We run the workshop that builds and maintains special machines for a group of fire brigades.
We need a tracked, radio-controlled demolition robot with a hydraulic breaker, a water monitor and a winch, so that crews can open up burning or unsafe buildings from outside.

1. Volume: 60 machines a year, built and serviced in our own workshop.
2. Power: diesel, with no supply cable to trail. It must work 3 hours at full power on one tank. Electrics are 12 V, like our other machines.
3. Size: 780 mm wide over tracks and body sides. With everything that sticks out, it must drive through a doorway 900 mm wide and 2,000 mm high.
4. Mass: no more than 1,700 kg ready to work, tool included.
5. Travel: 3.5 km/h on the flat, slopes of 30°, and rubble 90 mm high between the tracks.
6. Reach: the tool point must get 3.4 m out from the centre about which the arm turns, and 4 m up. It must work all round without moving the machine, and stand safely at full reach in any direction.
7. Tools: up to 160 kg, changed on site by hand without spanners.
8. Breaker: at least 200 J a blow and 500 blows a minute.
9. Water: 80 L/s at 1 MPa at the nozzle, changed between jet and spray from the remote control. The supply is a 110 mm hose with a Storz 110-A coupling.
10. Winch: 7 kN of pull with a full drum.
11. Control: by radio and video from 500 m. A lost link or a pressed stop button must stop the engine and hold every movement where it is.
12. Surroundings: rain, dust and falling masonry. Oil, fuel, air cleaner and battery isolator must be reachable without tools.

---

The doorway and the reach pull against each other, so I start there. A 160 kg tool at the end of a long arm wants a wide base, and the doorway allows 900 mm.

**Standing up at full reach**

I estimate the arm's three links, with their cylinders and the water pipe, at 65, 110 and 60 kg. Reaching 3.4 m sideways, they and the tool pull with about 5.3 kN·m about the outer edge of the track, 390 mm from the middle. The other 1,095 kg hold with 1,095 × 9.81 × 0.39 = 4.2 kN·m, so on tracks alone the machine falls over. Four folding legs put the feet 705 mm out. At the arm's full 3.8 m the pull is then 5.4 kN·m against 1,095 × 9.81 × 0.705 = 7.6 kN·m. The legs swing up through 120°, which brings the pads within the track width.

Each leg has a 70 mm cylinder. At 21 MPa it pushes with 81 kN on a lever of 61 mm, which gives 4.9 kN·m, or 11 kN at a foot 434 mm from its pivot. That is three quarters of the machine's weight.

**What turns, and what stays**

An excavator turns its whole upper body. Here the engine end reaches 900 mm back at 390 mm half width, so its corner would sweep a radius of √(900² + 390²) = 981 mm. I fix the body to the chassis and turn only a small turret, whose nose sweeps 401 mm. A rotary union with a slip ring carries oil and signals through its middle.

The turret runs on a four-point ball ring. Arm and tool load it with about 8.1 kN·m, so the worst of ten M12 screws on a 300 mm circle sees 4 × 8.1 / (10 × 0.3) = 10.8 kN, well inside its preload, which is about 40 kN even in class 8.8. An orbital motor of 200 cm³ with a brake drives 88 teeth through a 17-tooth pinion and is rated at 2.4 kN·m at the turret. The ring's seat and the motor's bore are machined in one set-up after welding, because weld distortion would otherwise end up in the gear mesh.

**The arm**

Three links of 705, 1,185 and 850 mm, with 1,090 mm of tool, reach 3.8 m out and 4.5 m up. With arm 1 leaning back at 135° and arm 2 level, the water pipe stands 1.6 m above the floor on tracks, under the door head.

Cylinder 1, 90 mm with a 40 mm rod, stands behind arm 1 and pulls it up. With arm 1 at its lowest it gives 5,105 mm² × 21 MPa × 123 mm = 13.2 kN·m, against about 7.6 asked at full reach. For arm 2 I consider a cylinder on arm 1, but then arm 1 has to lift it. I stand it on the turret instead, where its push also helps to raise arm 1. The price is that its stroke can't limit the angle between the two arms. An inclination sensor on each arm lets the controller do that.

The links are welded boxes of 8 mm S355 plate, with some 6 mm webs; turret cheeks, rockers and coupler plates are 19 mm. The pivots of arm and legs all use 35 mm pins of 42CrMo4, and the arm's joints run on greased bronze bushes. At the arm's foot the pushes of both turret cylinders, 134 and 81 kN, can add up to 215 kN at most, which shears the pin at 215,000 / (2 × 958) = 112 MPa. Bosses are welded on and bored in line afterwards, since separately bored plates would not line up after welding.

On each side the tool hangs by a hook and a saddle on two bosses of the coupler, and one 30 mm pin with a linch pin locks it. Flat-face couplings on arm 2 part the breaker's hoses by hand.

**Tracks and power**

The sprocket's pitch radius is 13 × 72 / 2π = 149 mm. At 900 N·m a side the tracks push with 12.1 kN; a 30° slope asks 1,490 × 9.81 × 0.5 = 7.3 kN. In hard reverse, 1,100 N·m loads both strands at the idler, 2 × 7.4 = 14.8 kN, so the recoil spring is preloaded to 16 kN.

An 18.7 kW diesel drives a load-sensing pump: 50 L/min at 21 MPa is 17.5 kW, so the pump is power limited. The fuel tank holds about 22 L, some 18 L of it above the outlet; at 250 g/kWh the engine burns 5.6 L/h at full power. Filler caps breathe through 0.1 bar valves, so that they don't leak on a slope.

**Breaker**

Tie rods through a stacked breaker need retightening, so I make the body one ductile iron casting. At 60 a year a sand mould with cores suits it; it asks for 2° of draft and for machining stock on the faces. Liner, piston and spool are turned, hardened and ground.

Oil at 12 MPa under the piston's land lifts it with 373 mm² × 12 = 4.5 kN against nitrogen. A spool then opens the upper chamber, which adds 706 × 12 = 8.5 kN downward. I estimate 240 J and 630 blows a minute at 36 L/min.

**Water**

The nozzle's ring of 2,000 mm² passes 0.9 × 2,000 mm² × 44.7 m/s = 80 L/s at 1 MPa. The jet pushes back with 80 × 44.7 = 3.6 kN, so gussets brace the pipe's stands. A small electric actuator slides the sleeve between spray and jet.

**Making and building**

At this volume nothing pays for press tools. Plate and sheet are mostly laser cut, bent and welded; pins and bushes are turned; the two turret covers are bought in, laid up in glass fibre and flame-retardant polyester.

The frames are welded, bored, faced and painted first. Then come tracks, legs, slew motor, power pack, ring and winch; then turret and arm; then the breaker, built aside; last hoses, turret covers and hoods. The middle hoods draw out sideways, and the front hood draws forward once the fuel neck is unscrewed, so the turret stays on for service. One valve bank sits in the body and one in the turret, each with its driver board. The two thick hoses for the arm's far side pass through slots in the turret cheeks, below the swing of arm 1 and its cylinder.

**Check against the brief**

1. Volume: met, with processes that need no press tools.
2. Power: diesel, and 12 V throughout; met. The 3 hours aren't shown: 18 / 5.6 = 3.2 h on level ground rests on an assumed consumption, and about 1 L of air stays trapped above the filler's opening, which leaves 17 / 5.6 = 3.0 h. Before release the tank's outlet must move lower, and the engine's consumption at full power must be measured.
3. Size: 780 mm over tracks and sides, 797 mm over the key switch and screw heads, 1.6 m high stowed; met.
4. Mass: 1,490 kg; met.
5. Travel: 427°/s at the sprocket on 149 mm gives 4.0 km/h, met. Clearance is 102 mm under the travel motors, met. The pull for 30° is there; grip and balance are to be tested.
6. Reach: 3.8 m out, 4.5 m up, one full turn; met to the front and sides. Over the engine the arm must be held higher to pass the silencer's shield and the antennas, which costs reach, so 3.4 m to the rear is to be tested. Stability holds by my mass estimate, with the legs down, and is to be tested. But nothing stops an operator from reaching out on tracks alone, so standing safely is missed. Before release, each foot must get a switch that feels the ground. Until all four bear, the controller must keep the arm within what the tracks alone can hold, and while the arm is further out, it must refuse to raise a leg. Oil pressure in the leg cylinders can't replace the switches: with the legs down, they stand 1 mm before the end of their stroke, where it rises without any ground. Still to be worked out are a switch that lives through rubble, its cable past the folding leg, and the reach that the tracks alone allow.
7. Tools: 160 kg, one pin and hand couplings; met. The weak place is arm 2 folded right in, where I estimate 6.5 kN·m against 5.0 asked.
8. Breaker: to be tested. It needs about 32 L/min for 550 blows; at 15 L/min it manages only some 220.
9. Water: to be tested. 100 m of hose loses about 0.65 MPa, and water runs through the pipe at 21 m/s, so the fire engine must pump well above 1 MPa. With that hose it is over 1.65 MPa, more than the 1.6 MPa for which Storz couplings are rated, so this stays open: the hose must be shorter. I have to ask the brigades what length they need and what pressure their engines give at 80 L/s; their answer isn't in yet.
10. Winch: 300 N·m on a 34.5 mm rope radius is 8.7 kN; met.
11. Control: the radio is rated for 1,000 m; range inside buildings is to be tested. The stop relay cuts the fuel solenoid and both driver boards, and load-holding valves and spring brakes then hold. This too is to be tested.
12. Surroundings: the cylinders most exposed to debris have steel guards, and oil, fuel and battery isolator are reached by hand, under thumb-screwed lids or from outside; met. The air cleaner's element has only some 70 mm to come out before the fan, so the whole cleaner must lift out. Its rain cap, the service lid and two star knobs are undone by hand, and its 240 × 158 mm pass through the lid's opening of 266 × 264 mm; met. Debris is to be tested. So are rain and dust: the driver boards sit in gasketed boxes, but the hoods have open air slots, and the sealing of the valve coils' plugs behind them is still to be specified. Turret covers thermoformed in ASA would soften near strong radiant heat, with oil hoses right under them, so I have them laid up in glass fibre and flame-retardant polyester, which adds about 0.6 kg to each; how much heat they stand is to be tested.

The model doesn't have the foot switches yet, nor the limits on arm and legs that depend on them.

design.py (build123d, millimetres) builds the pieces and their assembly, and ends with product, the parts list, where each made piece names the folder of its shop programs. Its other words: bodies: what moves as one, the first standing still; joins: how the copies of a body hold; joints: a tree, each at 0 in the pose drawn; flexible: thin and springy; stops: copies that meet at the end of a range; loops: pins that close a linkage; couples: gears, screws, belts and cables; followers: pushed along until they touch; springs: their two ends; cables: drawn only; order: each copy with the way it comes from, and how far; show: about six seconds of the product at work; digs: goes into the ground; yearly: how many are made in a year; spec: the ratings, loads, sizes and flows of such a product; drives: what moves each axis; tools: tool points with their payload. Part 1 of 6:

FILE: design.py
"""Tracked fire and rescue demolition robot, 780 mm diesel version, with water monitor, winch and breaker.

Sizes are in the machine's own frame: x forward from the slew axis, y to its left, z up from the ground with the legs down.
Arms, legs and cylinders lie in their own XY plane with their pins along Z.
"""

from contextlib import contextmanager
from functools import cache
from math import asin, atan2, cos, degrees, dist, pi, radians, sin, sqrt, tan

from build123d import *


# Stock sheet and plate
T1_5, T2, T3, T5, T6, T8, T13, T16, T19, T25 = 1.52, 1.9, 3.04, 4.76, 6.35, 7.94, 12.7, 15.88, 19.05, 25.4
WELD_PLAY, WASHER_T, GASKET_T, GASKET_GAP, GRINDING, PLUG_HEAD = 0.3, 1.6, 2, 1.6, 0.25, 4
PITCH = {3: 0.5, 5: 0.8, 6: 1, 8: 1.25, 10: 1.5, 12: 1.75, 16: 2, 20: 2.5}
CLEAR = {3: 3.2, 5: 5.5, 6: 6.6, 8: 9, 10: 11, 12: 13.5, 16: 17.5, 20: 22}

# Pivots: one pin size, in H7 bosses and flanged bronze bushes
PIN, PIN_PLAY, PIN_END_PLAY, PIN_HEAD, PIN_HEAD_T, KEEPER_T, PIN_THREAD = 35, 0.08, 0.7, 46, 5.5, 6, 20
BUSH_D, BUSH_L, BUSH_FLANGE, BUSH_PRESS = 42, 30, 2.2, 0.08  # the flanges leave 1.5 of end play in the narrowest welded fork
HUB_D, HUB_L = 60, 100
BOSS_D, BOSS_SPIGOT, BOSS_H, HEAVY_BOSS_H, WELD_GROOVE = 64, 50, 17, 18, 5
CROSS_PIN, CROSS_PIN_L, CROSS_PIN_Z = 8, 60, 6.5  # below the face of a boss
ANCHOR_CROSS_Z = T8 + BOSS_H - CROSS_PIN_Z
NARROW, WIDE, HEAVY = 47, 61, 72  # half widths over the plates of arms 1 and 3; arm 2 and legs; turret, rockers and coupler

# Undercarriage
GAUGE, TRACK_W, TRACK_PITCH, TRACK_LINKS = 630, 150, 72, 42
TRACK_IN, TRACK_BACK, TRACK_OUT = 134, 156, 172
SPROCKET_X, IDLER_X, AXLE_Z, SPROCKET_TEETH = -687, 357, 272, 13
ROLLER_X, ROLLER_R, ROLLER_L, IDLER_HUB_L = (-378, -142, 94), 50, 92, 82
ROLLER_Z = AXLE_Z - TRACK_IN + ROLLER_R
BEAM_GAP, BEAM_LOW, BEAM_TOP, BEAM_REAR, BEAM_ROOF_END, BEAM_NOSE = 98, 186, 344, -505, 200, 420
DRIVE_PILOT, DRIVE_BOLTS, SPROCKET_BOLTS, DRIVE_SCREWS, DRIVE_CLOCK = 140, 214, 166, 6, 15
STAY_X, STAY_Z = (-610, -345), (262, 330)
YOKE_X, YOKE_W, BULKHEAD_X = 205, 96, -90
RECOIL, TAKE_UP, IDLER_SLIDE = 30, 10, (56, 50)
TUB_HALF, TUB_LOW, TUB_TOP, LID_REAR = 205, 234, 442, -210
CROSS_X, CROSS_Z, CROSS_W, CROSS_H, CROSS_WALL = (-280, 170), 308, 100, 60, 6
CROSS_L = GAUGE - BEAM_GAP - 2 * T13
FLOOR = 501
FLOOR_LOW = FLOOR - T8
TUB_SLOT, FRAME_WINDOW, FLOOR_WINDOW, CHEEK_SLOT = (120, 64, 30), (80, 74, 14), (50, 40, 12), (104, 64, 30)  # for hoses and cables
TUB_SLOT_AT, CHEEK_SLOT_AT = (SPROCKET_X + 100, 385), (25, 890)

# Legs, seen from the end: (out from the middle, height)
FRAME_X, FRAME_HALF, FRAME_LOW, FRAME_TOP = (672, -1003), 46, 290, 450
LEG_PIVOT, LEG_ANCHOR, LEG_PIN, GUARD_HINGE = (271, 343), (229, 450), (690, 106), (95, 485)
LEG_TOE, LEG_SHOULDER, LEG_HEEL, LEG_HOCK, LEG_SWING = (768, 124), (476, 378), (640, 44), (262, 268), 120
PAD_X, PAD_L, PAD_W, PAD_STUDS = 705, 152, 166, 146
GUARD_KNEE, GUARD_HALF, GUARD_PIN = (275, 494), 66, 16
HATCH, HATCH_Z, HATCH_SCREWS = (240, 96), 385, (216, 72)
LEG_COVER, LEG_COVER_X, LEG_COVER_SCREWS = (148, 100), 222, (128, 80)

# Body: half widths, stations along x, and heights
BODY_HALF, TAIL, NOSE, NOSE_HALF, TAPER_X, SILL_HALF = 390, -900, 572, 315, 300, 325
CREASE, SEAM, DECK, HUMP, BROW, EDGE, SEAM_GAP, COVER_R = 587, 674, 816, 895, 720, 22, 1.5, 6
RAMP_TOP, RAMP_FOOT, DECK_FRONT = -450, -330, 385
TAPER = (BODY_HALF - NOSE_HALF) / (NOSE - TAPER_X)
SLOPE = degrees(atan2(DECK - BROW, NOSE - DECK_FRONT))
RAIL_Z, RAIL_H = 688, 48
SIDE_SCREWS, TAPER_SCREWS, END_SCREWS, HOOD_TAB = (-870, -420, -230, -25, 25), (325, 508), 60, (25, 768)
SILL_SCREWS, SILL_Y, POST_SCREW = (-850, -250, 300), 302, (14, 645)
GAUGE_X, GAUGE_Z, GAUGE_SCREWS, KEY_SWITCH = -570, 696, 150, (154, 744)
ANTENNAS, STOP_BUTTON, CAMERA = ((-595, -325), (-800, 200)), (-800, 310), (425, 255)
SILENCER, SILENCER_Y, SILENCER_FEET, EXHAUST, SNORKEL = (-712, 995), (-270, 10), (-610, -814), (-712, -140), (-560, 180)
SHIELD = ((-470, 1000), (-655, 1110), (-770, 1110), (-835, 1072), (-835, 985))
WINCH, WINCH_SHELF, WINCH_FRONT, WINCH_SCREWS, FAIRLEAD_SCREWS = (815, 40, 535), 480, 878, (50, 110), 124

# Inside the body
CRANK_Z, BELL_X, MOUNT_X, MOUNT_Y, MOUNT_H = 425, -380, (-720, -480), 140, 40
ENGINE_FEET, MANIFOLD_Z = TUB_LOW + T8 + MOUNT_H, 760
PUMP_PILOT, PUMP_BOLTS = 82.55, 106.4  # SAE A two-bolt flange
SIGNAL_PORT, SIGNAL_THREAD = (88, 110), 13.16  # G1/4 on the regulator: above the shaft, and from the flange
FAN_Z, SHROUD_D, SHROUD_X, BAFFLE_SCREWS = 690, 344, 57, (300, 325)
EXHAUST_D, EXHAUST_PORT, EXHAUST_CUFF, EXHAUST_TOP, SUMP_PLUG = 40, (-545, 790), 25, 917, (-600, 0)
LIDS = {"Service lid": ((-602, 205), (320, 286), 90), "Filler lid": ((-785, -305), (156, 112), 0)}  # centre, size and angle on the engine hood
COOLER_X, COOLER_FEET, CLEANER_SCREWS = -855, 228, ((-650, 100), (-530, 100))
OIL_TANK, OIL_X = ((-230, 790), (-376, 790), (-376, 582), (-321, FLOOR + T6), (-230, FLOOR + T6)), (-830, 300)
OIL_STEP, TANK_DRAINS = (125, 718), ((-790, -262), (370, -226))  # the step, as (x, z), leaves room behind the key switch
FUEL_TANK, FUEL_HALF = ((335, FLOOR + T6), (530, FLOOR + T6), (530, 706), (DECK_FRONT, 706 + 145 * tan(radians(SLOPE))), (335, 706 + 145 * tan(radians(SLOPE)))), 250
FILLER, OIL_FILLER, NECK_D, NECK_H, NECK_THREAD, FLANGE_H = (462, -103), (-785, -303), 72, 52, 52, 20
TANK_FEET = ((-700, -212, 90), (240, -212, 90), (432, 270, 90), (432, -270, -90))
OIL_PORTS, SUCTION, STUB_L, FUEL_PORT = ((-250, 680), (-300, 720)), (-350, 605), 30, (150, 560)  # drain and return; (x, z), but (y, z) for the fuel port
SHELF_X, SHELF_Y, SHELF_Z, SHELF_MID = (-810, 285), (228, 370), 575, 305
BATTERY, BATTERY_X, STRAP_L, STRAP_W, STRAP_R, STRAP_GAP, STRAP_SCREWS = (238, 128, 203), -655, 300, 40, 3, 238.2, 276
VALVE_PITCH, PORT_ROWS, BODY_VALVES, TURRET_VALVES, BODY_VALVE_X, RECEIVER_X = 40, (40, 85), 7, 5, -285, -22
BATTERY_POST, CONTACTOR, WINCH_LEADS, JUNCTION, UNIT_SCREWS, EARTH_STUD = (95, -38), (268, -150), (262, -72), (-200, -150), 84, (-620, -218)
BOX, BOX_X, BOX_SCREWS, BOARD, BOARD_HOLES, STANDOFF = (190, 126, 55), 162, (216, 80), (170, 110), (160, 100), 8

# Slew drive
PEDESTAL_D, PEDESTAL_TOP, RING_H, RING_D, RACE_D, RING_BORE = 400, 731, 55, 420, 350, 260
SLEW_SEAT_T, TURRET_SEAT_T, PILOT_PLAY, MOTOR_FLANGE, RING_SCREW_Z = 22, 16, 0.1, 14, 28
RING_Z = PEDESTAL_TOP + SLEW_SEAT_T
MODULE, RING_TEETH, PINION_TEETH, FACE_LOW, FACE_W, BACKLASH = 5, 88, 17, 11, 31, 0.4
PINION_X = MODULE * (RING_TEETH + PINION_TEETH) / 2
INNER_BOLTS, OUTER_BOLTS, RING_SCREWS, UNION_D, UNION_BOLTS = 300, 390, 10, 110, 136
MOTOR_PILOT, MOTOR_BOLTS, MOTOR_SHAFT, KEY_W, KEY_TOP, PINION_H = 101.6, 146, 32, 10, 19.3, 43  # SAE B two-bolt flange

# Turret
TURRET_Z = RING_Z + RING_H + TURRET_SEAT_T + T13
TURRET_X, TURRET_R, COVER_LOW, COVER_BAND, COVER_TOP, COVER_GAP, COVER_WALL, COVER_DRAFT = 35, 366, 839, 916, 1125, 80, 3, 3
COVER_SCREWS, COVER_SCREW_Z, WALL_Y, BEACON = (19, 158), 876, 84, (-190, -155)
GRILLE_Z, GRILLE_SLOTS, GRILLE_PITCH, GRILLE_SLOT, GRILLE_CUTTER = 936, 6, 21.5, 16, 63
LAMP, TURRET_VALVE, TURRET_BOX = (195, 190), (10, 250), (15, -263)
CROSSING, CROSSING_PITCH = (-255, 880), 12  # (x, z) of the lowest line from one turret cover to the other

# Arm: pins in each link's own plane, and the angles at which it stands
ARM_1_FOOT, CYLINDER_1_FOOT, CYLINDER_2_FOOT = (140, 892), (-80, 902), (335, 882)
ARM_1, ARM_2, ARM_3, ROCKER, LINK = 705, 1185, 850, 287, 200
ARM_1_ANGLE, ARM_2_ANGLE, ARM_3_ANGLE, TOOL_ANGLE = 105.5, 24, -26, -1
ARM_1_EAR, ARM_2_LUGS, ARM_3_LUG, ARM_3_EAR, ROCKER_PIVOT = (725, 100), ((245, -72), (445, -90)), (156, -169), (24, 108), (760, 6)
ROCKER_EYE, COUPLER_EYE, COUPLER_LOCK, COUPLER_PIN, CHEEK_GAP, SADDLE_PLAY = (196, 51), (193, -48), (78, -52), 30, 1.5, 0.2
HOOK_SWING, HOOK_DRAW = 20, 40  # the bracket swings down about its hooks, and then draws forward off the coupler
ARM_1_PLATES, ARM_2_BACK, ARM_2_BELLY, ARM_3_PLATES = (30, 675), (60, 1115), (300, 1004), (30, 820)
ARM_2_TOP, ARM_1_CLAMP, ARM_2_CLAMP, HOSE_PITCH, CLAMP_H = 44, (420, 10), (305, 8), 38, 37
CLAMP_TURN = 20  # both clamps point outside the pivot between them, so that the hoses keep 3 diameters of radius with arm 2 folded
ARM_1_BACK, ARM_2_WINDOW, ARM_2_WINDOW_AT = 46, (92, 28), (360, -64)
SENSOR_X = 170  # on the backs of arms 1 and 2
COUPLING, COUPLING_ENDS, HOSE_GUARD, HOSE_GUARD_SCREWS = (790, -14), (170, 110), (880, 31), 240

# Cylinders, bought to these lengths: bore, rod, barrel's end, closed length, stroke, widths of the two eyes
LEG_RAM = (70, 40, 326, 376, 200, 104, 41)
ARM_1_RAM = (90, 40, 474, 562, 344, 104, 76)
ARM_2_RAM = (70, 40, 490, 540, 360, 104, 104)
ARM_3_RAM = (70, 40, 495, 534, 376, 104, 76)
TILT_RAM = (63, 35, 495, 554.5, 349, 76, 104)
RAM_PISTON, RAM_GLAND = 36, 45
TILT_GUARD_H, ROD_GUARD_H, BELLY_GUARD_H, PAD_THREAD = 52, 42, 51, 11.5
TILT_GUARD_SCREWS, ROD_GUARD_SCREWS, BELLY_GUARD_SCREWS = (60, 92), (-34, -10), (130, 420)
GUARD_SLIDER_X, GUARD_SLIDER_D = -435, 10

# Water monitor, in the plane of arm 2: DN65 pipe with short-radius butt-weld elbows
PIPE_D, PIPE_WALL, ELBOW_R, PIPE_Y, RISER_X, PIPE_END = 76.1, 3, 63.5, 268, 215, 980
STAND_HALF, SADDLE = 31, 26
STAND_X, MONITOR_SCREWS = (365, 530, 868), (300, 480, 700, 950)
NOZZLE_X, NOZZLE_THREAD, NOZZLE_D, SLEEVE_Z, SPRAY_STROKE, SPRAY_ARM, SPIDER_Z = 1060, 90, 116, 160, 20, 88, 22
ACTUATOR_SCREWS, SLEEVE_SCREW, BAND_Z = (50, 66), 250, 56
SLEEVE_BORE, SLEEVE_PLAY, GUIDE_RINGS, GUIDE_RING, SLEEVE_SEAL = 104, 0.6, (8, 64), (1.5, 6), 52
INLET_THREAD, INLET_PITCH = 87.88, 2.309  # G3, ISO 228

# Breaker: depths from the top face of its body
BREAKER_X, BRACKET_Y, TOP_PLATE = 97, -127, (274, 260)
PLATE_BOLTS = [(x, y) for x in (-120, 120) for y in (-112, -48, 48, 112)]
HEAD_BOLTS, HEAD_SPIGOT = [(x, y) for x in (-56, 56) for y in (-40, 40)], (40, 10)
BREAKER_L, FRONT_HEAD, PORT_Y, PORT_FACE, PORT_TOP, PORT_THREAD, DOME = 588, 435, 86, 110, 92, 20.96, 108  # G1/2 ports
PORT_SEAT, PORT_SEAT_D = 96, 28
DOME_Z, DOME_D, DOME_ROOM, DOME_FLOOR, DOME_BOLTS, DOME_SCREWS, DOME_COVER = 127, 138, 92, 88, 123, 8, 27  # the accumulator
DIAPHRAGM_D, DIAPHRAGM_T, DISH, BEAD, SUPPORT_T = 96, 3, (40, 26, 9), (44, 4), 14  # the dish's rim, floor and depth; the bead's inner radius and height
LINER_D, BACK_HEAD_L, LINER_TOP, LINER_END, STACK_END, CHAMBER_D, TOOL_BUSH_D, TOOL_BUSH_TOP = 76, 92, 130, 295, 344, 58, 66, 414
PISTON_TAIL, PISTON_LAND, PISTON_NOSE, PISTON_TOP, PISTON_END, PISTON_WAIST, PISTON_LIFT = 40, 50, 45, 89, 410, (214, 252), 65
SEAL_CORD, SEAL_GROOVE, STACK_SEALS = 3.5, 2.8, (80, 100, 301, 332)  # standing O-rings, squeezed 20%
ROD_SEAL_W, ROD_SEAL_GROOVE = 6, 4
LEAD_IN, LEAD_IN_ANGLE, LEAD_IN_R = 3, 20, 2  # at the mouths that O-rings enter, ISO 3601-2
UPPER_SEALS = {"Gas seal": 99, "Upper piston seal": 111, "Upper step seal": 123}
LOWER_SEALS = {"Lower step seal": 304, "Lower piston seal": 327, "Piston wiper": 338}
PRESSURE_WAY, CHAMBER_WAY, RETURN_WAY, VENT_WAY, SIGNAL_WAY, LIFT_WAY, DRAIN_WAY = 116, 140, 164, 205, 230, 283, 316
VENT_GROOVE, SIGNAL_GROOVE = (VENT_WAY - 2.5, VENT_WAY + 12.5), (SIGNAL_WAY - 2.5, SIGNAL_WAY + 2.5)  # in the liner's bore
CHAMBER_SLOT, GAS_ROOM_D = (18, 15, 4), 64
PORTS = ((1, PRESSURE_WAY), (-1, RETURN_WAY))
SPOOL_X, SPOOL_D, SPOOL_TOP, SPOOL_END, SPOOL_TRAVEL, SPOOL_WAIST, SPRING_L = -62, 20, 96, 192, 14, (126, 163), 70
SPOOL_NECK, SPOOL_FEED, SPOOL_VENT, VENT_STEP, LATCH_X, LATCH_STEP = 12, (110, 120), (168, 176), 60, 5.7, 12
CHISEL_D, CHISEL_TOP, CHISEL_L, CHISEL_PLAY, RETAINER_D, RETAINER_Y, RETAINER_Z, BUSH_PIN = 45, 440, 483, 40, 16, 24, 490, (34.2, 560)
CHISEL_HEAD, CHISEL_SHOULDER, THRUST_BUSH_L, GREASE_POINT = 38, 34, 60, (0, 64, -506)


# ---------------------------------------------------------------- sketch and feature helpers


def eye(centre, radius):
    """A node of an outline that wraps round a pin."""
    return (*centre, 0, radius)


def outline(*nodes):
    """A face through corners (x, y), rounded corners (x, y, r) and eyes; counter-clockwise if it has eyes."""
    nodes = [(*node, 0, 0)[:4] for node in nodes]
    runs, edges = [], []
    for a, b in zip(nodes, nodes[1:] + nodes[:1]):
        chord = Vector(b[:2]) - Vector(a[:2])
        way = chord.normalized().rotate(Axis.Z, degrees(asin((a[3] - b[3]) / chord.length)))
        out = Vector(way.Y, -way.X)
        runs.append([Vector(a[:2]) + out * a[3], Vector(b[:2]) + out * b[3], way])
    for node, before, after in zip(nodes, runs[-1:] + runs, runs):
        setback = node[2] * tan(radians(before[2].get_angle(after[2])) / 2)
        before[1], after[0] = before[1] - before[2] * setback, after[0] + after[2] * setback
    for node, before, after in zip(nodes, runs[-1:] + runs, runs):
        if node[2] or node[3]:
            edges.append(Edge.make_tangent_arc(before[1], before[2], after[0]))
        edges.append(Edge.make_line(after[0], after[1]))
    face = Face(Wire(edges))
    return face if face.normal_at().Z > 0 else -face


def half_section(*nodes):
    """The (radius, z) outline of a turned piece."""
    return Plane.XZ * outline(*nodes)


def bent_section(t, radius, *points):
    """The section of bent sheet whose metal lies left of the line through the points."""
    points = [Vector(p) for p in points]
    ways = [(b - a).normalized() for a, b in zip(points, points[1:])]
    near, far = [], []
    for p, u, v in zip(points, ways[:1] + ways, ways + ways[-1:]):
        turn = u.cross(v).Z
        q = p + (u + v).rotate(Axis.Z, 90) * (t / (1 + u.dot(v)))
        radii = (0, 0) if abs(turn) < 1e-6 else (radius + t, radius) if turn > 0 else (radius, radius + t)
        near.append((p.X, p.Y, radii[0]))
        far.append((q.X, q.Y, radii[1]))
    return outline(*near, *far[::-1])


def folded(t, radius, inside, panels, bends, gap=0.4, relief=0.6):
    """Sheet metal from flat panels (lists of corners), the metal on the side of the point inside.
    Panels named in bends are joined by a bend; others that meet leave a corner seam for welding."""
    normals, corners, trimmed, solids = {}, {}, {}, []
    for name, points in panels.items():
        points = [Vector(p) for p in points]
        normal = sum((a.cross(b) for a, b in zip(points, points[1:] + points[:1])), Vector()).normalized()
        outward = normal.dot(points[0] - Vector(inside)) > 0
        normals[name], corners[name] = (normal, points) if outward else (-normal, points[::-1])
    for name, points in corners.items():
        lines, normal = [], normals[name]
        for a, b in zip(points, points[1:] + points[:1]):
            way = (b - a).normalized()
            other = next((n for n, ps in corners.items() if n != name and a in ps and b in ps), None)
            setback = 0
            if other:
                half = tan(radians(normal.get_angle(normals[other])) / 2)
                depth = t if normal.cross(normals[other]).dot(way) > 0 else 0
                setback = (radius + depth) * half if (name, other) in bends or (other, name) in bends else depth * half + gap / 2
            lines.append((a + normal.cross(way) * setback, way, other))
        ends = [p + u * ((q - p).cross(v).dot(normal) / u.cross(v).dot(normal)) for (p, u, _), (q, v, _) in zip(lines[-1:] + lines, lines)]
        trimmed.update({(name, line[2]): (a, b) for line, a, b in zip(lines, ends, ends[1:] + ends[:1])})
        solids.append(Solid.extrude(Face(Wire.make_polygon(ends)), -normal * t))
    for first, second in bends:
        (a, b), (c, d), n, m = trimmed[first, second], trimmed[second, first], normals[first], normals[second]
        way = (b - a).normalized()
        beside = [p for parent, child in bends if parent == first and child != second for p in trimmed[first, child]]
        start, end = a + way * max(relief * (a in beside), (d - a).dot(way)), b - way * max(relief * (b in beside), (b - c).dot(way))
        axis = Axis(start - n * (radius + t), way) if n.cross(m).dot(way) > 0 else Axis(start + n * radius, -way)
        solids.append(Solid.revolve(Face(Wire.make_polygon([start, end, end - n * t, start - n * t])), n.get_angle(m), axis))
    return solids[0].fuse(*solids[1:], tol=1e-4)


def gear_outline(teeth):
    """Involute teeth of 20 degrees, one of them centred on +x."""
    pitch = MODULE * teeth / 2
    base, root, tip = pitch * cos(radians(20)), pitch - 1.25 * MODULE, pitch + MODULE

    def roll(r):
        length = sqrt(max(r * r / base**2 - 1, 0))
        return length - atan2(length, 1)

    def flank(r, tooth, side, beside=0):
        angle = 2 * pi * tooth / teeth + side * ((pi * MODULE / 2 - BACKLASH) / (2 * pitch) + roll(pitch) - roll(r) + beside / r)
        return Vector(r * cos(angle), r * sin(angle))

    edges, blend = [], 0.32 * MODULE
    foot = max(base, root + 1.2 * blend)
    for k in range(teeth):
        for side in (-1, 1):
            edges.append(Edge.make_three_point_arc(*(flank(r, k, side) for r in (foot, (foot + tip) / 2, tip))))
            edges.append(Edge.make_three_point_arc(flank(root, k, side, blend), flank(root + 0.5 * blend, k, side, 0.38 * blend), flank(min(foot, root + 1.7 * blend), k, side)))
            if foot > root + 1.7 * blend:
                edges.append(Edge.make_line(flank(root + 1.7 * blend, k, side), flank(foot, k, side)))
        edges += [Edge.make_line(flank(tip, k, -1), flank(tip, k, 1)), Edge.make_line(flank(root, k, 1, blend), flank(root, k + 1, -1, blend))]
    return Face(Wire(edges))


def rod(d, a, b, mode=Mode.ADD):
    """A round from point a to point b."""
    axis = Vector(b) - Vector(a)
    add(Solid.make_cylinder(d / 2, axis.length, Plane(a, z_dir=axis)), mode=mode)


def bore(d, a, b):
    rod(d, a, b, Mode.SUBTRACT)


def drill(mouth, way, d, depth):
    """A blind hole that ends in the drill's point."""
    add(seat(mouth, way) * Solid.revolve(half_section((0, 0), (d / 2, 0), (d / 2, depth), (0, depth + 0.3 * d)), 360, Axis.Z), mode=Mode.SUBTRACT)


def block(xs, ys, zs, radius=0, mode=Mode.ADD):
    """A block between limits in x, y and z, its edges rounded."""
    solid = Solid.make_box(*(abs(b - a) for a, b in (xs, ys, zs)), Plane((min(xs), min(ys), min(zs))))
    add(solid.fillet(radius, solid.edges()) if radius else solid, mode=mode)


def groove_ring(rim, floor, z, width):
    return Solid.revolve(half_section((rim / 2, z - width / 2), (floor / 2, z - width / 2), (floor / 2, z + width / 2), (rim / 2, z + width / 2)), 360, Axis.Z)


def cut_grooves(grooves):
    """Grooves about z, each as (diameter of its rim, of its floor, z of its middle, width)."""
    add([groove_ring(*groove) for groove in grooves], mode=Mode.SUBTRACT)


def holes(d, *centres):
    """Through holes along z."""
    with Locations(*centres):
        Hole(d / 2, 1500)


def holes_at(d, seats, depth=12):
    """Holes under screw seats."""
    for seat in seats:
        bore(d, (seat * Pos(0, 0, 2)).position, (seat * Pos(0, 0, -depth)).position)


def circle_of(d, count, start=0):
    return [(d / 2 * cos(radians(start + 360 * k / count)), d / 2 * sin(radians(start + 360 * k / count))) for k in range(count)]


def corners_of(size, centre=(0, 0)):
    return [(centre[0] + i * size[0] / 2, centre[1] + j * size[1] / 2) for i in (-1, 1) for j in (-1, 1)]


def seat(point, normal):
    """A place whose z points along the normal."""
    return Plane(point, z_dir=normal).location


def toward(a, b):
    """A place in a plane at a, whose x points to b."""
    return Pos(*a) * Rot(0, 0, degrees(atan2(b[1] - a[1], b[0] - a[0])))


def flat_bar(length, width, t):
    """A plain strip from x = 0, centred across."""
    with BuildPart() as part:
        Box(length, width, t, align=(Align.MIN, Align.CENTER, Align.MIN))
    return part.part


# ---------------------------------------------------------------- standard parts


def make_cap_screw(d, length):
    """ISO 4762."""
    head, key = {5: (8.5, 4), 6: (10, 5), 8: (13, 6), 10: (16, 8), 12: (18, 10), 20: (30, 17)}[d]
    with BuildPart() as part:
        revolve(half_section((0, -length), (d / 2, -length), (d / 2, 0), (head / 2, 0), (head / 2, 0.9 * d), (0.45 * head, d), (0, d)))
        with BuildSketch(Plane.XY.offset(d)):
            RegularPolygon(key / 2, 6, major_radius=False)
        extrude(amount=-0.55 * d, mode=Mode.SUBTRACT)
    return part.part


def make_button_screw(d, length):
    """ISO 7380, and the ISO 7045 pan head in M3."""
    head, high, key = {3: (5.6, 2.4, 2), 5: (9.5, 2.75, 3), 6: (10.5, 3.3, 4), 8: (14, 4.4, 5)}[d]
    with BuildPart() as part:
        revolve(half_section((0, -length), (d / 2, -length), (d / 2, 0), (head / 2, 0), (head / 2, high, 0.55 * high), (0, high)))
        with BuildSketch(Plane.XY.offset(high)):
            RegularPolygon(key / 2, 6, major_radius=False)
        extrude(amount=-0.6 * high, mode=Mode.SUBTRACT)
    return part.part


def make_sunk_screw(d, length):
    """ISO 10642."""
    with BuildPart() as part:
        revolve(half_section((0, -length), (d / 2, -length), (d / 2, -0.62 * d), (1.12 * d, 0), (0, 0)))
        with BuildSketch():
            RegularPolygon(0.625 * d / 2, 6, major_radius=False)
        extrude(amount=-0.44 * d, mode=Mode.SUBTRACT)
    return part.part


def make_spring_pin(d, length):
    """ISO 8752."""
    with BuildPart() as part:
        rod(d, (0, 0, -length / 2), (0, 0, length / 2))
        Hole(0.3 * d)
    return part.part


def make_thumb_screw():
    """DIN 653 M6x10."""
    with BuildPart() as part:
        revolve(half_section((0, -10), (3, -10), (3, 0), (12, 0), (12, 5, 1), (0, 5)))
    return part.part


def make_star_knob():
    """With an M8x16 stud; it holds the air cleaner and is turned by hand."""
    with BuildPart() as part:
        revolve(half_section((0, -16), (4, -16), (4, 0), (9, 0), (9, 12), (20, 12), (20, 24, 4), (0, 24)))
        holes(10, *circle_of(44, 6))
    return part.part


def make_screw_plug(d, collar):
    """DIN 908, with a sealing ring let into its collar."""
    with BuildPart() as part:
        revolve(half_section((0, -12), (d / 2, -12), (d / 2, 0), (collar / 2, 0), (collar / 2, PLUG_HEAD), (0, PLUG_HEAD)))
        with BuildSketch(Plane.XY.offset(PLUG_HEAD)):
            RegularPolygon(4, 6, major_radius=False)
        extrude(amount=-7.5, mode=Mode.SUBTRACT)
    return part.part


def make_hex_bolt(d, length):
    """ISO 4017."""
    flats, high = {8: (13, 5.3), 12: (18, 7.5), 16: (24, 10)}[d]
    with BuildPart() as part:
        with BuildSketch():
            RegularPolygon(flats / 2, 6, major_radius=False)
        extrude(amount=high)
        rod(d, (0, 0, 0), (0, 0, -length))
    return part.part


def make_nut(d):
    """ISO 7040, with a nylon insert."""
    flats, high, collar = {8: (13, 6.8, 9.2), 16: (24, 14.8, 19.6)}[d]
    with BuildPart() as part:
        with BuildSketch():
            RegularPolygon(flats / 2, 6, major_radius=False)
        extrude(amount=high)
        rod(0.9 * flats, (0, 0, 0), (0, 0, collar))
        Hole(d / 2)
    return part.part


def make_washer(outside):
    with BuildPart() as part:
        rod(outside, (0, 0, 0), (0, 0, WASHER_T))
        Hole(3.2)
    return part.part


def make_panel_nut():
    with BuildPart() as part:
        with BuildSketch():
            RegularPolygon(13.5, 6, major_radius=False)
        extrude(amount=6)
        Hole(11)
    return part.part


def make_clinch_nut():
    with BuildPart() as part:
        revolve(half_section((3, -0.9), (4.375, -0.9), (4.375, 0), (5.5, 0), (5.5, 4), (3, 4)))
    return part.part


def make_standoff():
    with BuildPart() as part:
        rod(4.2, (0, 0, 0), (0, 0, STANDOFF))
        Hole(1.5)
    return part.part


def make_e_clip():
    with BuildPart() as part:
        with BuildSketch():
            Circle(11.5)
            Circle(6, mode=Mode.SUBTRACT)
            Rectangle(12, 10.4, align=(Align.MIN, Align.CENTER), mode=Mode.SUBTRACT)
        extrude(amount=1.3)
    return part.part


def make_grease_nipple(d):
    with BuildPart() as part:
        revolve(half_section((0, -5), (d / 2, -5), (d / 2, 3), (2.2, 5), (3.25, 7), (2, 10), (0, 10)))
        with BuildSketch():
            RegularPolygon(d / 2 + 0.5, 6, major_radius=False)
        extrude(amount=3)
    return part.part


def make_grommet(window, t):
    """Rubber edging round a window for hoses and cables"""
    wide, high, r = window
    with BuildPart() as part:
        for grown, amount, mode in ((4, 2, Mode.ADD), (0, -t, Mode.ADD), (-2, t, Mode.SUBTRACT)):
            with BuildSketch():
                RectangleRounded(wide + 2 * grown, high + 2 * grown, r + grown)
            extrude(amount=amount, both=mode == Mode.SUBTRACT, mode=mode)
    return part.part


# ---------------------------------------------------------------- pivots

SHORT_GRIP, MIDDLE_GRIP, LONG_GRIP = 2 * (NARROW + BOSS_H), 2 * (WIDE + BOSS_H), 2 * (HEAVY + HEAVY_BOSS_H)
ANCHOR_GRIP, IDLER_GRIP = 2 * FRAME_HALF, YOKE_W + 2 * T13


def pivot_pin(length, cross=CROSS_PIN_Z):
    """A headed pin; its keeper is screwed tight against its end. cross: the depth of the hole for the spring pin that locks it in its boss,
    which shears at 750 N m against the 280 that an eye can drag"""
    r, end = (PIN - PIN_PLAY) / 2, -length - PIN_END_PLAY
    with BuildPart() as part:
        revolve(half_section((0, end), (r - 1, end), (r, end + 3), (r, 0), (PIN_HEAD / 2, 0), (PIN_HEAD / 2, 4), (PIN_HEAD / 2 - 1.5, PIN_HEAD_T), (0, PIN_HEAD_T)))
        bore(8, (0, 0, end), (0, 0, end + PIN_THREAD))
        if cross:
            bore(CROSS_PIN, (PIN, 0, -cross), (-PIN, 0, -cross))
    return part.part


def make_anchor_pin():
    return pivot_pin(ANCHOR_GRIP, ANCHOR_CROSS_Z)


def make_idler_pin():
    """Passes through the idler's sleeve, the yoke and both slides; nothing turns on it."""
    return pivot_pin(IDLER_GRIP, 0)


def make_short_pin():
    return pivot_pin(SHORT_GRIP)


def make_middle_pin():
    return pivot_pin(MIDDLE_GRIP)


def make_long_pin():
    return pivot_pin(LONG_GRIP)


def make_keeper():
    r = PIN_HEAD / 2
    with BuildPart() as part:
        revolve(half_section((4.5, 0), (r, 0), (r, KEEPER_T - 1.5), (r - 1.5, KEEPER_T), (4.5, KEEPER_T)))
    return part.part


def make_leg_keeper():
    r = PIN_HEAD / 2
    with BuildPart() as part:
        revolve(half_section((4.5, 0), (r, 0), (r, KEEPER_T - 1.5), (r - 1.5, KEEPER_T), (8.96, KEEPER_T), (4.5, KEEPER_T - 4.46)))  # seat of ISO 10642 M8
    return part.part


def make_bush():
    """Its bore closes to the pin's size when it is pressed in."""
    r, out = (PIN + BUSH_PRESS) / 2, (BUSH_D + BUSH_PRESS) / 2
    with BuildPart() as part:
        revolve(half_section((r, -BUSH_L), (out - 0.5, -BUSH_L), (out, 1.5 - BUSH_L), (out, 0), (27, 0), (27, BUSH_FLANGE), (r + 1, BUSH_FLANGE), (r, BUSH_FLANGE - 1)))
    return part.part


def boss(plate, high, bevel=0.5):
    """Welded to a fork plate, located by its spigot, and bored in line afterwards."""
    r, out, spigot = PIN / 2, BOSS_D / 2, BOSS_SPIGOT / 2
    with BuildPart() as part:
        revolve(half_section((r, -plate), (spigot - bevel, -plate), (spigot, 1.5 * bevel - plate), (spigot, 0), (out, 0), (out, high - 2), (out - 2, high), (r + 1, high), (r, high - 1)))
        bore(CROSS_PIN, (BOSS_D, 0, high - CROSS_PIN_Z), (-BOSS_D, 0, high - CROSS_PIN_Z))
    return part.part


def make_boss():
    return boss(T8, BOSS_H)


def make_heavy_boss():
    """Welded from inside, in the groove round its spigot, so that no bead lies where the tool's bracket seats"""
    return boss(T19, HEAVY_BOSS_H, WELD_GROOVE)


def hub_tube(length):
    r, out, end = BUSH_D / 2, HUB_D / 2, length / 2
    with BuildPart() as part:
        revolve(half_section((r, 0), (out, 0), (out, end - 0.5), (out - 0.5, end), (r + 1, end), (r, end - 1)))
        mirror(about=Plane.XY)
    return part.part


def make_hub():
    with BuildPart() as part:
        add(hub_tube(HUB_L))
        bore(6, (0, 0, 0), (0, HUB_D, 0))  # grease nipple
    return part.part


# ---------------------------------------------------------------- cylinders


def eye_nipple(*at):
    """The grease nipple of a bushed eye, sunk in its rim where a gun reaches it."""
    rim = Vector(at)
    bore(15, rim, 0.75 * rim)
    rod(6.5, 0.75 * rim, 0.95 * rim)


def barrel(ram, valve_side=1, nipple_side=-1, pad=None):
    """Tube, gland and base eye, with the load-holding valve and its pipe; pad: (height, screws) of a guard's seats."""
    inside, shaft, end, _, stroke, wide, _ = ram
    r = inside / 2 + (5 if inside < 70 else 6)
    with BuildPart() as part:
        rod(2 * r, (28, 0, 0), (end, 0, 0))
        chamfer(part.edges().filter_by(GeomType.CIRCLE), 3)
        rod(62, (0, 0, -wide / 2), (0, 0, wide / 2))
        block((0, 30), (-24, 24), (-24, 24))
        block((end - 85, end - 30), (valve_side * (r - 8), valve_side * (r + 14)), (-20, 20), 3)
        rod(12, (end / 2, valve_side * (r + 4), 0), (end - 80, valve_side * (r + 4), 0))
        for x in pad[1] if pad else ():
            rod(22, (x, 0, 0), (x, pad[0], 0))
            bore(8, (x, pad[0], 0), (x, pad[0] * (1 - PAD_THREAD / abs(pad[0])), 0))
        bore(inside, (end - RAM_GLAND - RAM_PISTON - stroke, 0, 0), (end - RAM_GLAND, 0, 0))
        bore(shaft + 0.1, (end - RAM_GLAND, 0, 0), (end, 0, 0))
        eye_nipple(0, nipple_side * 31)
        Hole(PIN / 2)
    return part.part


def piston_rod(ram, pad=None):
    """From its eye at the origin back to the piston."""
    inside, shaft, end, closed, stroke, _, wide = ram
    back = end - RAM_GLAND - RAM_PISTON - stroke - closed
    with BuildPart() as part:
        rod(shaft, (0, 0, 0), (back, 0, 0))
        rod(inside - 0.1, (back, 0, 0), (back + RAM_PISTON, 0, 0))
        rod(60, (0, 0, -wide / 2), (0, 0, wide / 2))
        eye_nipple(30, 0)
        if pad:
            block((pad[1][0] - 10, pad[1][1] + 10), (0, pad[0]), (-12, 12))
            for x in pad[1]:
                bore(8, (x, pad[0], 0), (x, pad[0] - PAD_THREAD, 0))
        Hole(PIN / 2)
    return part.part


def make_leg_barrel():
    return barrel(LEG_RAM, nipple_side=1)


def make_leg_rod():
    return piston_rod(LEG_RAM)


def make_arm_1_barrel():
    return barrel(ARM_1_RAM)


def make_arm_1_rod():
    return piston_rod(ARM_1_RAM)


def make_arm_2_barrel():
    return barrel(ARM_2_RAM)


def make_arm_2_rod():
    return piston_rod(ARM_2_RAM)


def make_arm_3_barrel():
    return barrel(ARM_3_RAM, pad=(-BELLY_GUARD_H, BELLY_GUARD_SCREWS))


def make_arm_3_rod():
    return piston_rod(ARM_3_RAM)


def make_tilt_barrel():
    return barrel(TILT_RAM, valve_side=-1, nipple_side=1, pad=(TILT_GUARD_H, TILT_GUARD_SCREWS))


def make_tilt_rod():
    return piston_rod(TILT_RAM, pad=(ROD_GUARD_H, ROD_GUARD_SCREWS))


# ---------------------------------------------------------------- chassis and tracks


def make_tub():
    """The channel between the leg frames; its walls rise at both ends to carry the floor."""
    rear, front = FRAME_X[1] + FRAME_HALF, FRAME_X[0] - FRAME_HALF
    with BuildPart() as part:
        section = bent_section(T8, 18, (-TUB_HALF, FLOOR_LOW), (-TUB_HALF, TUB_LOW), (TUB_HALF, TUB_LOW), (TUB_HALF, FLOOR_LOW))
        extrude(Plane.YZ.offset(rear) * section, front - rear)
        with BuildSketch(Plane.XZ):
            add(outline((rear, TUB_TOP), (TAIL + 15, TUB_TOP, 10), (TAIL + 15, FLOOR), (rear, FLOOR)))
            add(outline((-260, TUB_TOP, 10), (420, TUB_TOP, 10), (470, FLOOR), (-310, FLOOR)))
            add(outline((NOSE - 15, TUB_TOP, 10), (front, TUB_TOP), (front, FLOOR), (NOSE - 15, FLOOR)))
            with Locations(*[(x, CROSS_Z) for x in CROSS_X]):
                RectangleRounded(CROSS_W + WELD_PLAY, CROSS_H + WELD_PLAY, 2 * CROSS_WALL)
            with Locations(TUB_SLOT_AT):
                RectangleRounded(*TUB_SLOT)
        extrude(amount=TUB_HALF, both=True, mode=Mode.SUBTRACT)
        holes(CLEAR[10], *[(x, side * MOUNT_Y) for x in MOUNT_X for side in (-1, 1)])
        holes(70, SUMP_PLUG)
    return part.part


def make_cross_tube():
    with BuildPart() as part:
        with BuildSketch():
            RectangleRounded(CROSS_W, CROSS_H, 2 * CROSS_WALL)
            RectangleRounded(CROSS_W - 2 * CROSS_WALL, CROSS_H - 2 * CROSS_WALL, CROSS_WALL, mode=Mode.SUBTRACT)
        extrude(amount=CROSS_L)
    return part.part


def make_tub_lid():
    with BuildPart() as part:
        block((LID_REAR, 400), (-TUB_HALF - 6, TUB_HALF + 6), (0, T8))
        Hole(150)
    return part.part


PEDESTAL_SEAM, PEDESTAL_WINDOWS, WINDOW_ANGLE, WINDOW_Z = 0.2, (60, 120, 180), 30, (90, 220)  # degrees, and heights


def make_pedestal():
    """A rolled shell with windows for the hoses; its seam is welded."""
    r, high = PEDESTAL_D / 2, PEDESTAL_TOP - TUB_TOP - T8
    with BuildPart() as part:
        revolve(half_section((r - T8, 0), (r, 0), (r, high), (r - T8, high)), revolution_arc=360 - PEDESTAL_SEAM)
        for angle in PEDESTAL_WINDOWS:
            window = half_section((r - 20, WINDOW_Z[0]), (r + 5, WINDOW_Z[0]), (r + 5, WINDOW_Z[1]), (r - 20, WINDOW_Z[1]))
            revolve(Rot(0, 0, angle - WINDOW_ANGLE / 2) * window, revolution_arc=WINDOW_ANGLE, mode=Mode.SUBTRACT)
    return part.part


def slew_seat_blank():
    """The motor's shaft comes in through the slot in its nose."""
    with BuildPart() as part:
        extrude(outline(eye((0, 0), PEDESTAL_D / 2 + 8), (332, -100, 25), (332, 100, 25)), T25)
        Hole(UNION_D / 2 + 0.5)
        holes(MOTOR_PILOT - 1, (PINION_X, 0))
        block((PINION_X, 340), (-22, 22), (0, T25), mode=Mode.SUBTRACT)
        holes(12, *circle_of(INNER_BOLTS, RING_SCREWS), (PINION_X, MOTOR_BOLTS / 2), (PINION_X, -MOTOR_BOLTS / 2))
        holes(8, *circle_of(UNION_BOLTS, 3))
    return part.part


def face_round_pilot(pilot, z):
    """Faces a plate down to z, but for a pilot that centres a bore of this diameter."""
    with BuildSketch(Plane.XY.offset(z)) as cut:
        Circle(RING_D)
        Circle((pilot - PILOT_PLAY) / 2, mode=Mode.SUBTRACT)
    extrude(cut.sketch, T8, mode=Mode.SUBTRACT)


def make_slew_seat():
    """The ring's face, its pilot and the motor's bore are milled in one set-up after welding, which fixes the gears' centre distance to 0.1."""
    with BuildPart() as part:
        add(slew_seat_blank())
        face_round_pilot(RING_BORE, SLEW_SEAT_T)
        holes(MOTOR_PILOT + PILOT_PLAY, (PINION_X, 0))
    return part.part


def make_floor():
    with BuildPart() as part:
        with BuildSketch():
            half = [(NOSE, NOSE_HALF - 12, 10), (NOSE - 60, SILL_HALF - 3), (TAIL, SILL_HALF - 3, 10)]
            add(outline(*half, *[(x, -y, *r) for x, y, *r in half[::-1]]))
            bay = [(-212, 85, 10), (-350, 192, 20), (-818, 192, 20)]
            add(outline(*bay, *[(x, -y, r) for x, y, r in bay[::-1]]), mode=Mode.SUBTRACT)
            with Locations(WINCH_LEADS):
                RectangleRounded(*FLOOR_WINDOW, mode=Mode.SUBTRACT)
        extrude(amount=T8)
        Hole((PEDESTAL_D + WELD_PLAY) / 2)
        holes(46, *TANK_DRAINS)
        holes(6, *[(x, side * SILL_Y) for x in SILL_SCREWS for side in (-1, 1)], *unit_screws(CONTACTOR))
        holes(8, *[foot[:2] for foot in TANK_FEET], (COOLER_X, COOLER_FEET), (COOLER_X, -COOLER_FEET), EARTH_STUD)
    return part.part


def make_post():
    """Joins the two skirts at nose and tail."""
    with BuildPart() as part:
        block((-25, 25), (FLOOR, POST_SCREW[1] + 14), (0, T6))
        holes(6, POST_SCREW, (-POST_SCREW[0], POST_SCREW[1]))
    return part.part


def unit_screws(at):
    return [(at[0] + x, at[1] + y) for x, y in circle_of(UNIT_SCREWS, 2)]


def valve_feet(sections):
    return corners_of((sections * VALVE_PITCH + 104, 70))


def make_shelf():
    """Carries battery, valve bank, receiver and control box"""
    with BuildPart() as part:
        extrude(Plane.YZ.offset(SHELF_X[0]) * bent_section(T8, 18, (SHELF_Y[1], SHELF_Z), (SHELF_Y[0], SHELF_Z), (SHELF_Y[0], FLOOR)), SHELF_X[1] - SHELF_X[0])
        holes(6, *corners_of(BOX_SCREWS, (BOX_X, SHELF_MID)), *[(x + side * span / 2, SHELF_MID) for x, span in ((BATTERY_X, STRAP_SCREWS), (RECEIVER_X, UNIT_SCREWS)) for side in (-1, 1)])
        holes(8, *[(BODY_VALVE_X + x, SHELF_MID + y) for x, y in valve_feet(BODY_VALVES)])
        holes(30, (SILL_SCREWS[1], SILL_Y))  # for the driver
    return part.part


def beam_details():
    """Lobes for the roller axles and the slot of the idler's slide."""
    with Locations(*[(x, ROLLER_Z) for x in ROLLER_X]):
        Circle(22)
        Circle(CLEAR[12] / 2, mode=Mode.SUBTRACT)
    with Locations((IDLER_X + (TAKE_UP - RECOIL) / 2, AXLE_Z)):
        RectangleRounded(IDLER_SLIDE[0] + RECOIL + TAKE_UP, IDLER_SLIDE[1] + 0.4, 6, mode=Mode.SUBTRACT)


def make_drive_plate():
    """The inner wall of a track beam, which ends in the seat of the travel drive."""
    with BuildPart() as part:
        with BuildSketch():
            add(outline(eye((SPROCKET_X, AXLE_Z), 124), (BEAM_REAR - 30, BEAM_LOW, 40), (BEAM_NOSE, BEAM_LOW, 60), (BEAM_NOSE, BEAM_TOP + 6, 60), (BEAM_REAR - 30, BEAM_TOP + 6, 40)))
            beam_details()
        extrude(amount=T13)
        with Locations((SPROCKET_X, AXLE_Z)):
            Hole(DRIVE_PILOT / 2 + 0.3)
            holes(10, *circle_of(DRIVE_BOLTS, DRIVE_SCREWS, DRIVE_CLOCK))
    return part.part


@cache
def make_right_beam():
    """Roof and outer wall of a track beam, about the track's middle plane."""
    wall, eaves = -BEAM_GAP / 2 - T6, BEAM_TOP - 28
    with BuildPart() as part:
        extrude(Plane.YZ.offset(BEAM_REAR) * bent_section(T6, 15, (BEAM_GAP / 2, BEAM_TOP), (wall, BEAM_TOP), (wall, eaves)), BEAM_ROOF_END - BEAM_REAR)
        with BuildSketch(Plane.XZ.offset(BEAM_GAP / 2)):
            add(outline((BEAM_REAR, BEAM_LOW), (BEAM_NOSE, BEAM_LOW, 60), (BEAM_NOSE, eaves, 45), (BEAM_REAR, eaves)))
            beam_details()
            with Locations((BULKHEAD_X + 40, AXLE_Z)):
                Circle(12, mode=Mode.SUBTRACT)  # to the tensioner's grease valve
        extrude(amount=T6)
    return part.part


def make_left_beam():
    return mirror(make_right_beam(), Plane.XZ)


def make_drive_stay():
    """Two of them close a box between the drive plate and the tub, up to the travel motor"""
    return flat_bar(STAY_X[1] - STAY_X[0], CROSS_L / 2 - TUB_HALF, T8)


def make_beam_end():
    with BuildPart() as part:
        with BuildSketch():
            RectangleRounded(BEAM_GAP + T6, BEAM_TOP - BEAM_LOW, 6)
        extrude(amount=T6)
    return part.part


def make_bulkhead():
    """Takes the thrust of the tensioner"""
    with BuildPart() as part:
        block((-BEAM_GAP / 2, BEAM_GAP / 2), (-36, 46), (0, T13))
        Hole(12.7)
    return part.part


def make_track_slider():
    high = AXLE_Z + TRACK_IN - BEAM_TOP
    with BuildPart() as part:
        extrude(outline((-42, 0), (42, 0), (42, 30), (68, 38, 4), (45, high, 30), (-45, high, 30), (-68, 38, 4), (-42, 30)), T19)
    return part.part


def on_track(link):
    """The place of a link on the track, counted from the top of the sprocket backward; y points outward from the wheel centres."""
    span = IDLER_X - SPROCKET_X
    half, run = divmod(link * TRACK_PITCH, TRACK_LINKS * TRACK_PITCH / 2)
    wrap = SPROCKET_TEETH * TRACK_PITCH / 2
    return Pos(half * span, 0) * Rot(0, 0, 180 * (half + min(run / wrap, 1))) * Pos(-max(run - wrap, 0), 0)


def make_track():
    span = IDLER_X - SPROCKET_X
    tread = outline((-22, TRACK_BACK - 4), (22, TRACK_BACK - 4), (13, TRACK_OUT), (-13, TRACK_OUT))
    horn = outline((-6, TRACK_IN - 16), (6, TRACK_IN - 16), (14, TRACK_IN + 2), (-14, TRACK_IN + 2))
    with BuildPart() as part:
        with BuildSketch(), Locations((span / 2, 0)):
            SlotCenterToCenter(span, 2 * TRACK_BACK)
            SlotCenterToCenter(span, 2 * TRACK_IN, mode=Mode.SUBTRACT)
        extrude(amount=TRACK_W / 2, both=True)
        extrude([on_track(k + shift) * Pos(0, 0, z) * tread for k in range(TRACK_LINKS) for shift, z in ((0.25, 16), (0.75, -TRACK_W / 2))], TRACK_W / 2 - 16)
        extrude([on_track(k + 0.5) * Pos(0, 0, z) * horn for k in range(TRACK_LINKS) for z in (14, -28)], 14)
        with Locations(*[on_track(k) * Pos(0, TRACK_IN + 10) for k in range(TRACK_LINKS)]):
            Box(34, 34, 25, mode=Mode.SUBTRACT)
    return part.part


def make_sprocket():
    with BuildPart() as part:
        with BuildSketch():
            Circle(TRACK_IN)
            with PolarLocations(TRACK_IN, SPROCKET_TEETH, 90):
                add(outline((-4, -17), (19, -7, 5), (19, 7, 5), (-4, 17)))
        extrude(amount=T19)
        Hole(DRIVE_PILOT / 2 + 0.3)
        holes(CLEAR[10], *circle_of(SPROCKET_BOLTS, DRIVE_SCREWS))
    return part.part


def make_travel_motor():
    """Piston motor with its brake and mounting flange; z = 0 on the drive plate."""
    with BuildPart() as part:
        revolve(half_section((0, -56), (60, -56), (DRIVE_PILOT / 2, -46), (DRIVE_PILOT / 2, 0), (118, 0), (118, 9), (72, 9), (72, 22), (40, 22), (40, 90), (0, 90)))
        holes(CLEAR[10], *circle_of(DRIVE_BOLTS, DRIVE_SCREWS))
    return part.part


def make_travel_hub():
    """The turning planetary hub; z = 0 under the sprocket."""
    with BuildPart() as part:
        revolve(half_section((40.05, -16), (94, -16), (94, 0), (DRIVE_PILOT / 2, 0), (DRIVE_PILOT / 2, 78, 6), (56, 78), (54, 75), (0, 75), (0, 51), (40.05, 51)))
        holes(10, *circle_of(SPROCKET_BOLTS, DRIVE_SCREWS))
        for x, y in circle_of(70, 2, 60):
            rod(16, (x, y, 75), (x, y, 79))  # oil plugs
    return part.part


def make_roller():
    """Its two treads run on the track outside the guide horns."""
    r, end = PIN / 2 + 0.05, ROLLER_L / 2
    with BuildPart() as part:
        revolve(half_section((r, 0), (32, 0), (32, 29), (ROLLER_R, 29), (ROLLER_R, end - 2), (ROLLER_R - 2, end), (28.05, end), (28.05, end - 10), (r, end - 10)))
        mirror(about=Plane.XY)
    return part.part


def make_roller_axle():
    """With the collars that carry the roller's face seals."""
    r, end, seal = PIN / 2, BEAM_GAP / 2, ROLLER_L / 2 - 9.9
    with BuildPart() as part:
        revolve(half_section((0, 0), (r, 0), (r, seal), (28, seal), (28, end - 1), (27, end), (6, end), (6, end - 26), (0, end - 26)))
        mirror(about=Plane.XY)
    return part.part

def make_idler_wheel():
    end = IDLER_HUB_L / 2 - 2
    with BuildPart() as part:
        revolve(half_section((25.05, 0), (TRACK_IN, 0), (TRACK_IN, T19 / 2), (44, T19 / 2, 8), (44, end), (35.05, end), (35.05, end - 10), (25.05, end - 10)))
        mirror(about=Plane.XY)
        holes(52, *circle_of(164, 6))
    return part.part


def make_idler_hub():
    """The idler's standing sleeve, with the collars of its face seals."""
    end = IDLER_HUB_L / 2
    with BuildPart() as part:
        revolve(half_section((PIN / 2, 0), (25, 0), (25, end - 11.9), (35, end - 11.9), (35, end), (PIN / 2, end)))
        mirror(about=Plane.XY)
    return part.part


def make_idler_slide():
    """Bears flat in the beam's slot, at 13 MPa under 7 kN on the idler"""
    with BuildPart() as part:
        with BuildSketch():
            RectangleRounded(*IDLER_SLIDE, 6)
        extrude(amount=T13)
        Hole(PIN / 2 + 0.1)
    return part.part


def make_yoke_arm():
    with BuildPart() as part:
        extrude(outline((YOKE_X - IDLER_X, -30), eye((0, 0), 34), (YOKE_X - IDLER_X, 30)), T6)
        Hole(PIN / 2 + 0.2)
    return part.part


def make_yoke_back():
    with BuildPart() as part:
        block((-YOKE_W / 2, YOKE_W / 2), (-36, 36), (0, T19))
        Hole(8)
    return part.part


def make_tensioner():
    """Its preload is above the 14.8 kN that the drive's peak torque puts on the idler in reverse"""
    length = YOKE_X - T19 - BULKHEAD_X
    with BuildPart() as part:
        coils = [node for k in range(9) for node in ((20, 10 + 22 * k), (36, 13 + 22 * k, 5), (36, 29 + 22 * k, 5))]
        revolve(half_section((0, -18), (8, -18), (8, 0), (34, 0), (34, 8), *coils, (20, 208), (34, 210), (34, 218), (24, 218), (24, length), (12.5, length), (12.5, length + 18), (11, length + 20), (0, length + 20)))
    return part.part


# ---------------------------------------------------------------- legs


def both_sides(point):
    return point, (-point[0], point[1])


def make_frame_plate():
    half = [(LEG_PIVOT[0] - 40, FRAME_LOW), eye(LEG_PIVOT, 50), eye(LEG_ANCHOR, 40), eye(GUARD_HINGE, 20), (72, FRAME_TOP, 6)]
    with BuildPart() as part:
        with BuildSketch():
            add(outline(*half, *[(-x, *rest) for x, *rest in half[::-1]]))
            with Locations((0, HATCH_Z)):
                RectangleRounded(*FRAME_WINDOW, mode=Mode.SUBTRACT)
        extrude(amount=T8)
        holes(HUB_D + WELD_PLAY, *both_sides(LEG_PIVOT))
        holes(BOSS_SPIGOT + WELD_PLAY, *both_sides(LEG_ANCHOR))
        holes(GUARD_PIN + 0.4, *both_sides(GUARD_HINGE))
        holes(8, *corners_of(HATCH_SCREWS, (0, HATCH_Z)))
    return part.part


def make_frame_sill():
    return flat_bar(2 * TUB_HALF, 2 * (FRAME_HALF - T8), T8)


def make_frame_cap():
    return flat_bar(280, 2 * (FRAME_HALF - T8), T8)


def make_hatch():
    with BuildPart() as part:
        with BuildSketch():
            RectangleRounded(*HATCH, 8)
            with GridLocations(14, 0, 13, 1):
                SlotOverall(60, 7, rotation=90, mode=Mode.SUBTRACT)
        extrude(amount=T3)
        holes(CLEAR[8], *corners_of(HATCH_SCREWS))
    return part.part


def make_leg_side():
    """Notched behind the shoulder, so that it passes the tub when raised."""
    with BuildPart() as part:
        extrude(outline(eye(LEG_PIVOT, 44), (*LEG_HOCK, 40), LEG_HEEL, (LEG_TOE[0], LEG_HEEL[1]), LEG_TOE, LEG_SHOULDER, (415, 328, 25)), T8)
        holes(BOSS_SPIGOT + WELD_PLAY, LEG_PIVOT, LEG_PIN)
    return part.part


def make_leg_back():
    return flat_bar(round(dist(LEG_SHOULDER, LEG_TOE)), 2 * (WIDE - T8), T6)


def make_leg_belly():
    with BuildPart() as part:
        add(flat_bar(370, 2 * (WIDE - T8), T6))
        with BuildSketch(), Locations((LEG_COVER_X, 0)):
            RectangleRounded(106, 64, 16)
        extrude(amount=T6, mode=Mode.SUBTRACT)
        holes(6, *corners_of(LEG_COVER_SCREWS, (LEG_COVER_X, 0)))
    return part.part


def make_leg_cover():
    with BuildPart() as part:
        with BuildSketch():
            RectangleRounded(*LEG_COVER, 10)
        extrude(amount=T2)
        holes(CLEAR[6], *corners_of(LEG_COVER_SCREWS))
    return part.part


def make_sole():
    with BuildPart() as part:
        with BuildSketch():
            RectangleRounded(PAD_L, PAD_W + 4, 8)
        extrude(amount=T8)
        holes(CLEAR[8], (0, PAD_STUDS / 2), (0, -PAD_STUDS / 2))
    return part.part


def make_foot_pad():
    with BuildPart() as part:
        block((2 - PAD_L / 2, PAD_L / 2 - 2), (-PAD_W / 2, PAD_W / 2), (T8 - LEG_HEEL[1], 0), 3)
        for y in (-PAD_STUDS / 2, PAD_STUDS / 2):
            rod(8, (0, y, 0), (0, y, 20))
    return part.part


def make_leg_guard():
    """Hinged on the frame, it lies on the leg's back and slides along it as the leg rises."""
    fall = (Vector(LEG_SHOULDER) - Vector(GUARD_KNEE)).normalized()
    up = fall.rotate(Axis.Z, 90)
    start, knee, end = Vector(GUARD_HINGE) + Vector(-20, 31), Vector(GUARD_KNEE) + up * T3, Vector(LEG_SHOULDER) + fall * 26 + up * T3
    left, right = Vector(0, 0, GUARD_HALF), Vector(0, 0, -GUARD_HALF)
    panels = {"roof": [start + left, knee + left, knee + right, start + right], "ramp": [knee + left, end + left, end + right, knee + right]}
    bends = [("roof", "ramp")]
    for name, side in (("left", left), ("right", right)):
        crook = knee + Vector(-14, -42)
        panels[name + " ear"] = [p + side for p in (start, knee, crook, start + Vector(-4, -50))]
        panels[name + " cheek"] = [p + side for p in (knee, end, end - up * 30, Vector(440, 348), Vector(345, 372), crook)]
        bends += [("roof", name + " ear"), ("ramp", name + " cheek")]
    with BuildPart() as part:
        add(folded(T3, 3, LEG_PIVOT, panels, bends))
        holes(GUARD_PIN + 0.4, GUARD_HINGE)
    return part.part


CLIP_GROOVES = [(GUARD_PIN, 12, -2 * GUARD_HALF - 1.2, 1.4)]  # DIN 6799 12


def make_guard_pin():
    r, groove = GUARD_PIN / 2, -2 * GUARD_HALF - 0.5
    with BuildPart() as part:
        revolve(half_section((0, groove - 6), (r - 1, groove - 6), (r, groove - 5), (r, 0), (11, 0), (11, 3), (10, 4), (0, 4)))
        cut_grooves(CLIP_GROOVES)
    return part.part


def make_winch_back():
    with BuildPart() as part:
        with BuildSketch():
            RectangleRounded(HATCH[0] + 6, HATCH[1] + 6, 8)
            with Locations((0, -18)):
                RectangleRounded(124, 150, 8)
        extrude(amount=T16)
        holes(CLEAR[8], *corners_of(HATCH_SCREWS))
    return part.part


def make_winch_gusset():
    wall, top = FRAME_X[0] + FRAME_HALF + T16, WINCH_SHELF - T6
    with BuildPart() as part:
        extrude(outline((wall, FRAME_LOW + 10), (wall + 30, FRAME_LOW + 10, 10), (wall + 52, top - 60, 40), (WINCH_FRONT - T8, top - 24), (WINCH_FRONT - T8, top), (wall + 32, top), (wall, FRAME_TOP - 16)), T8)
    return part.part
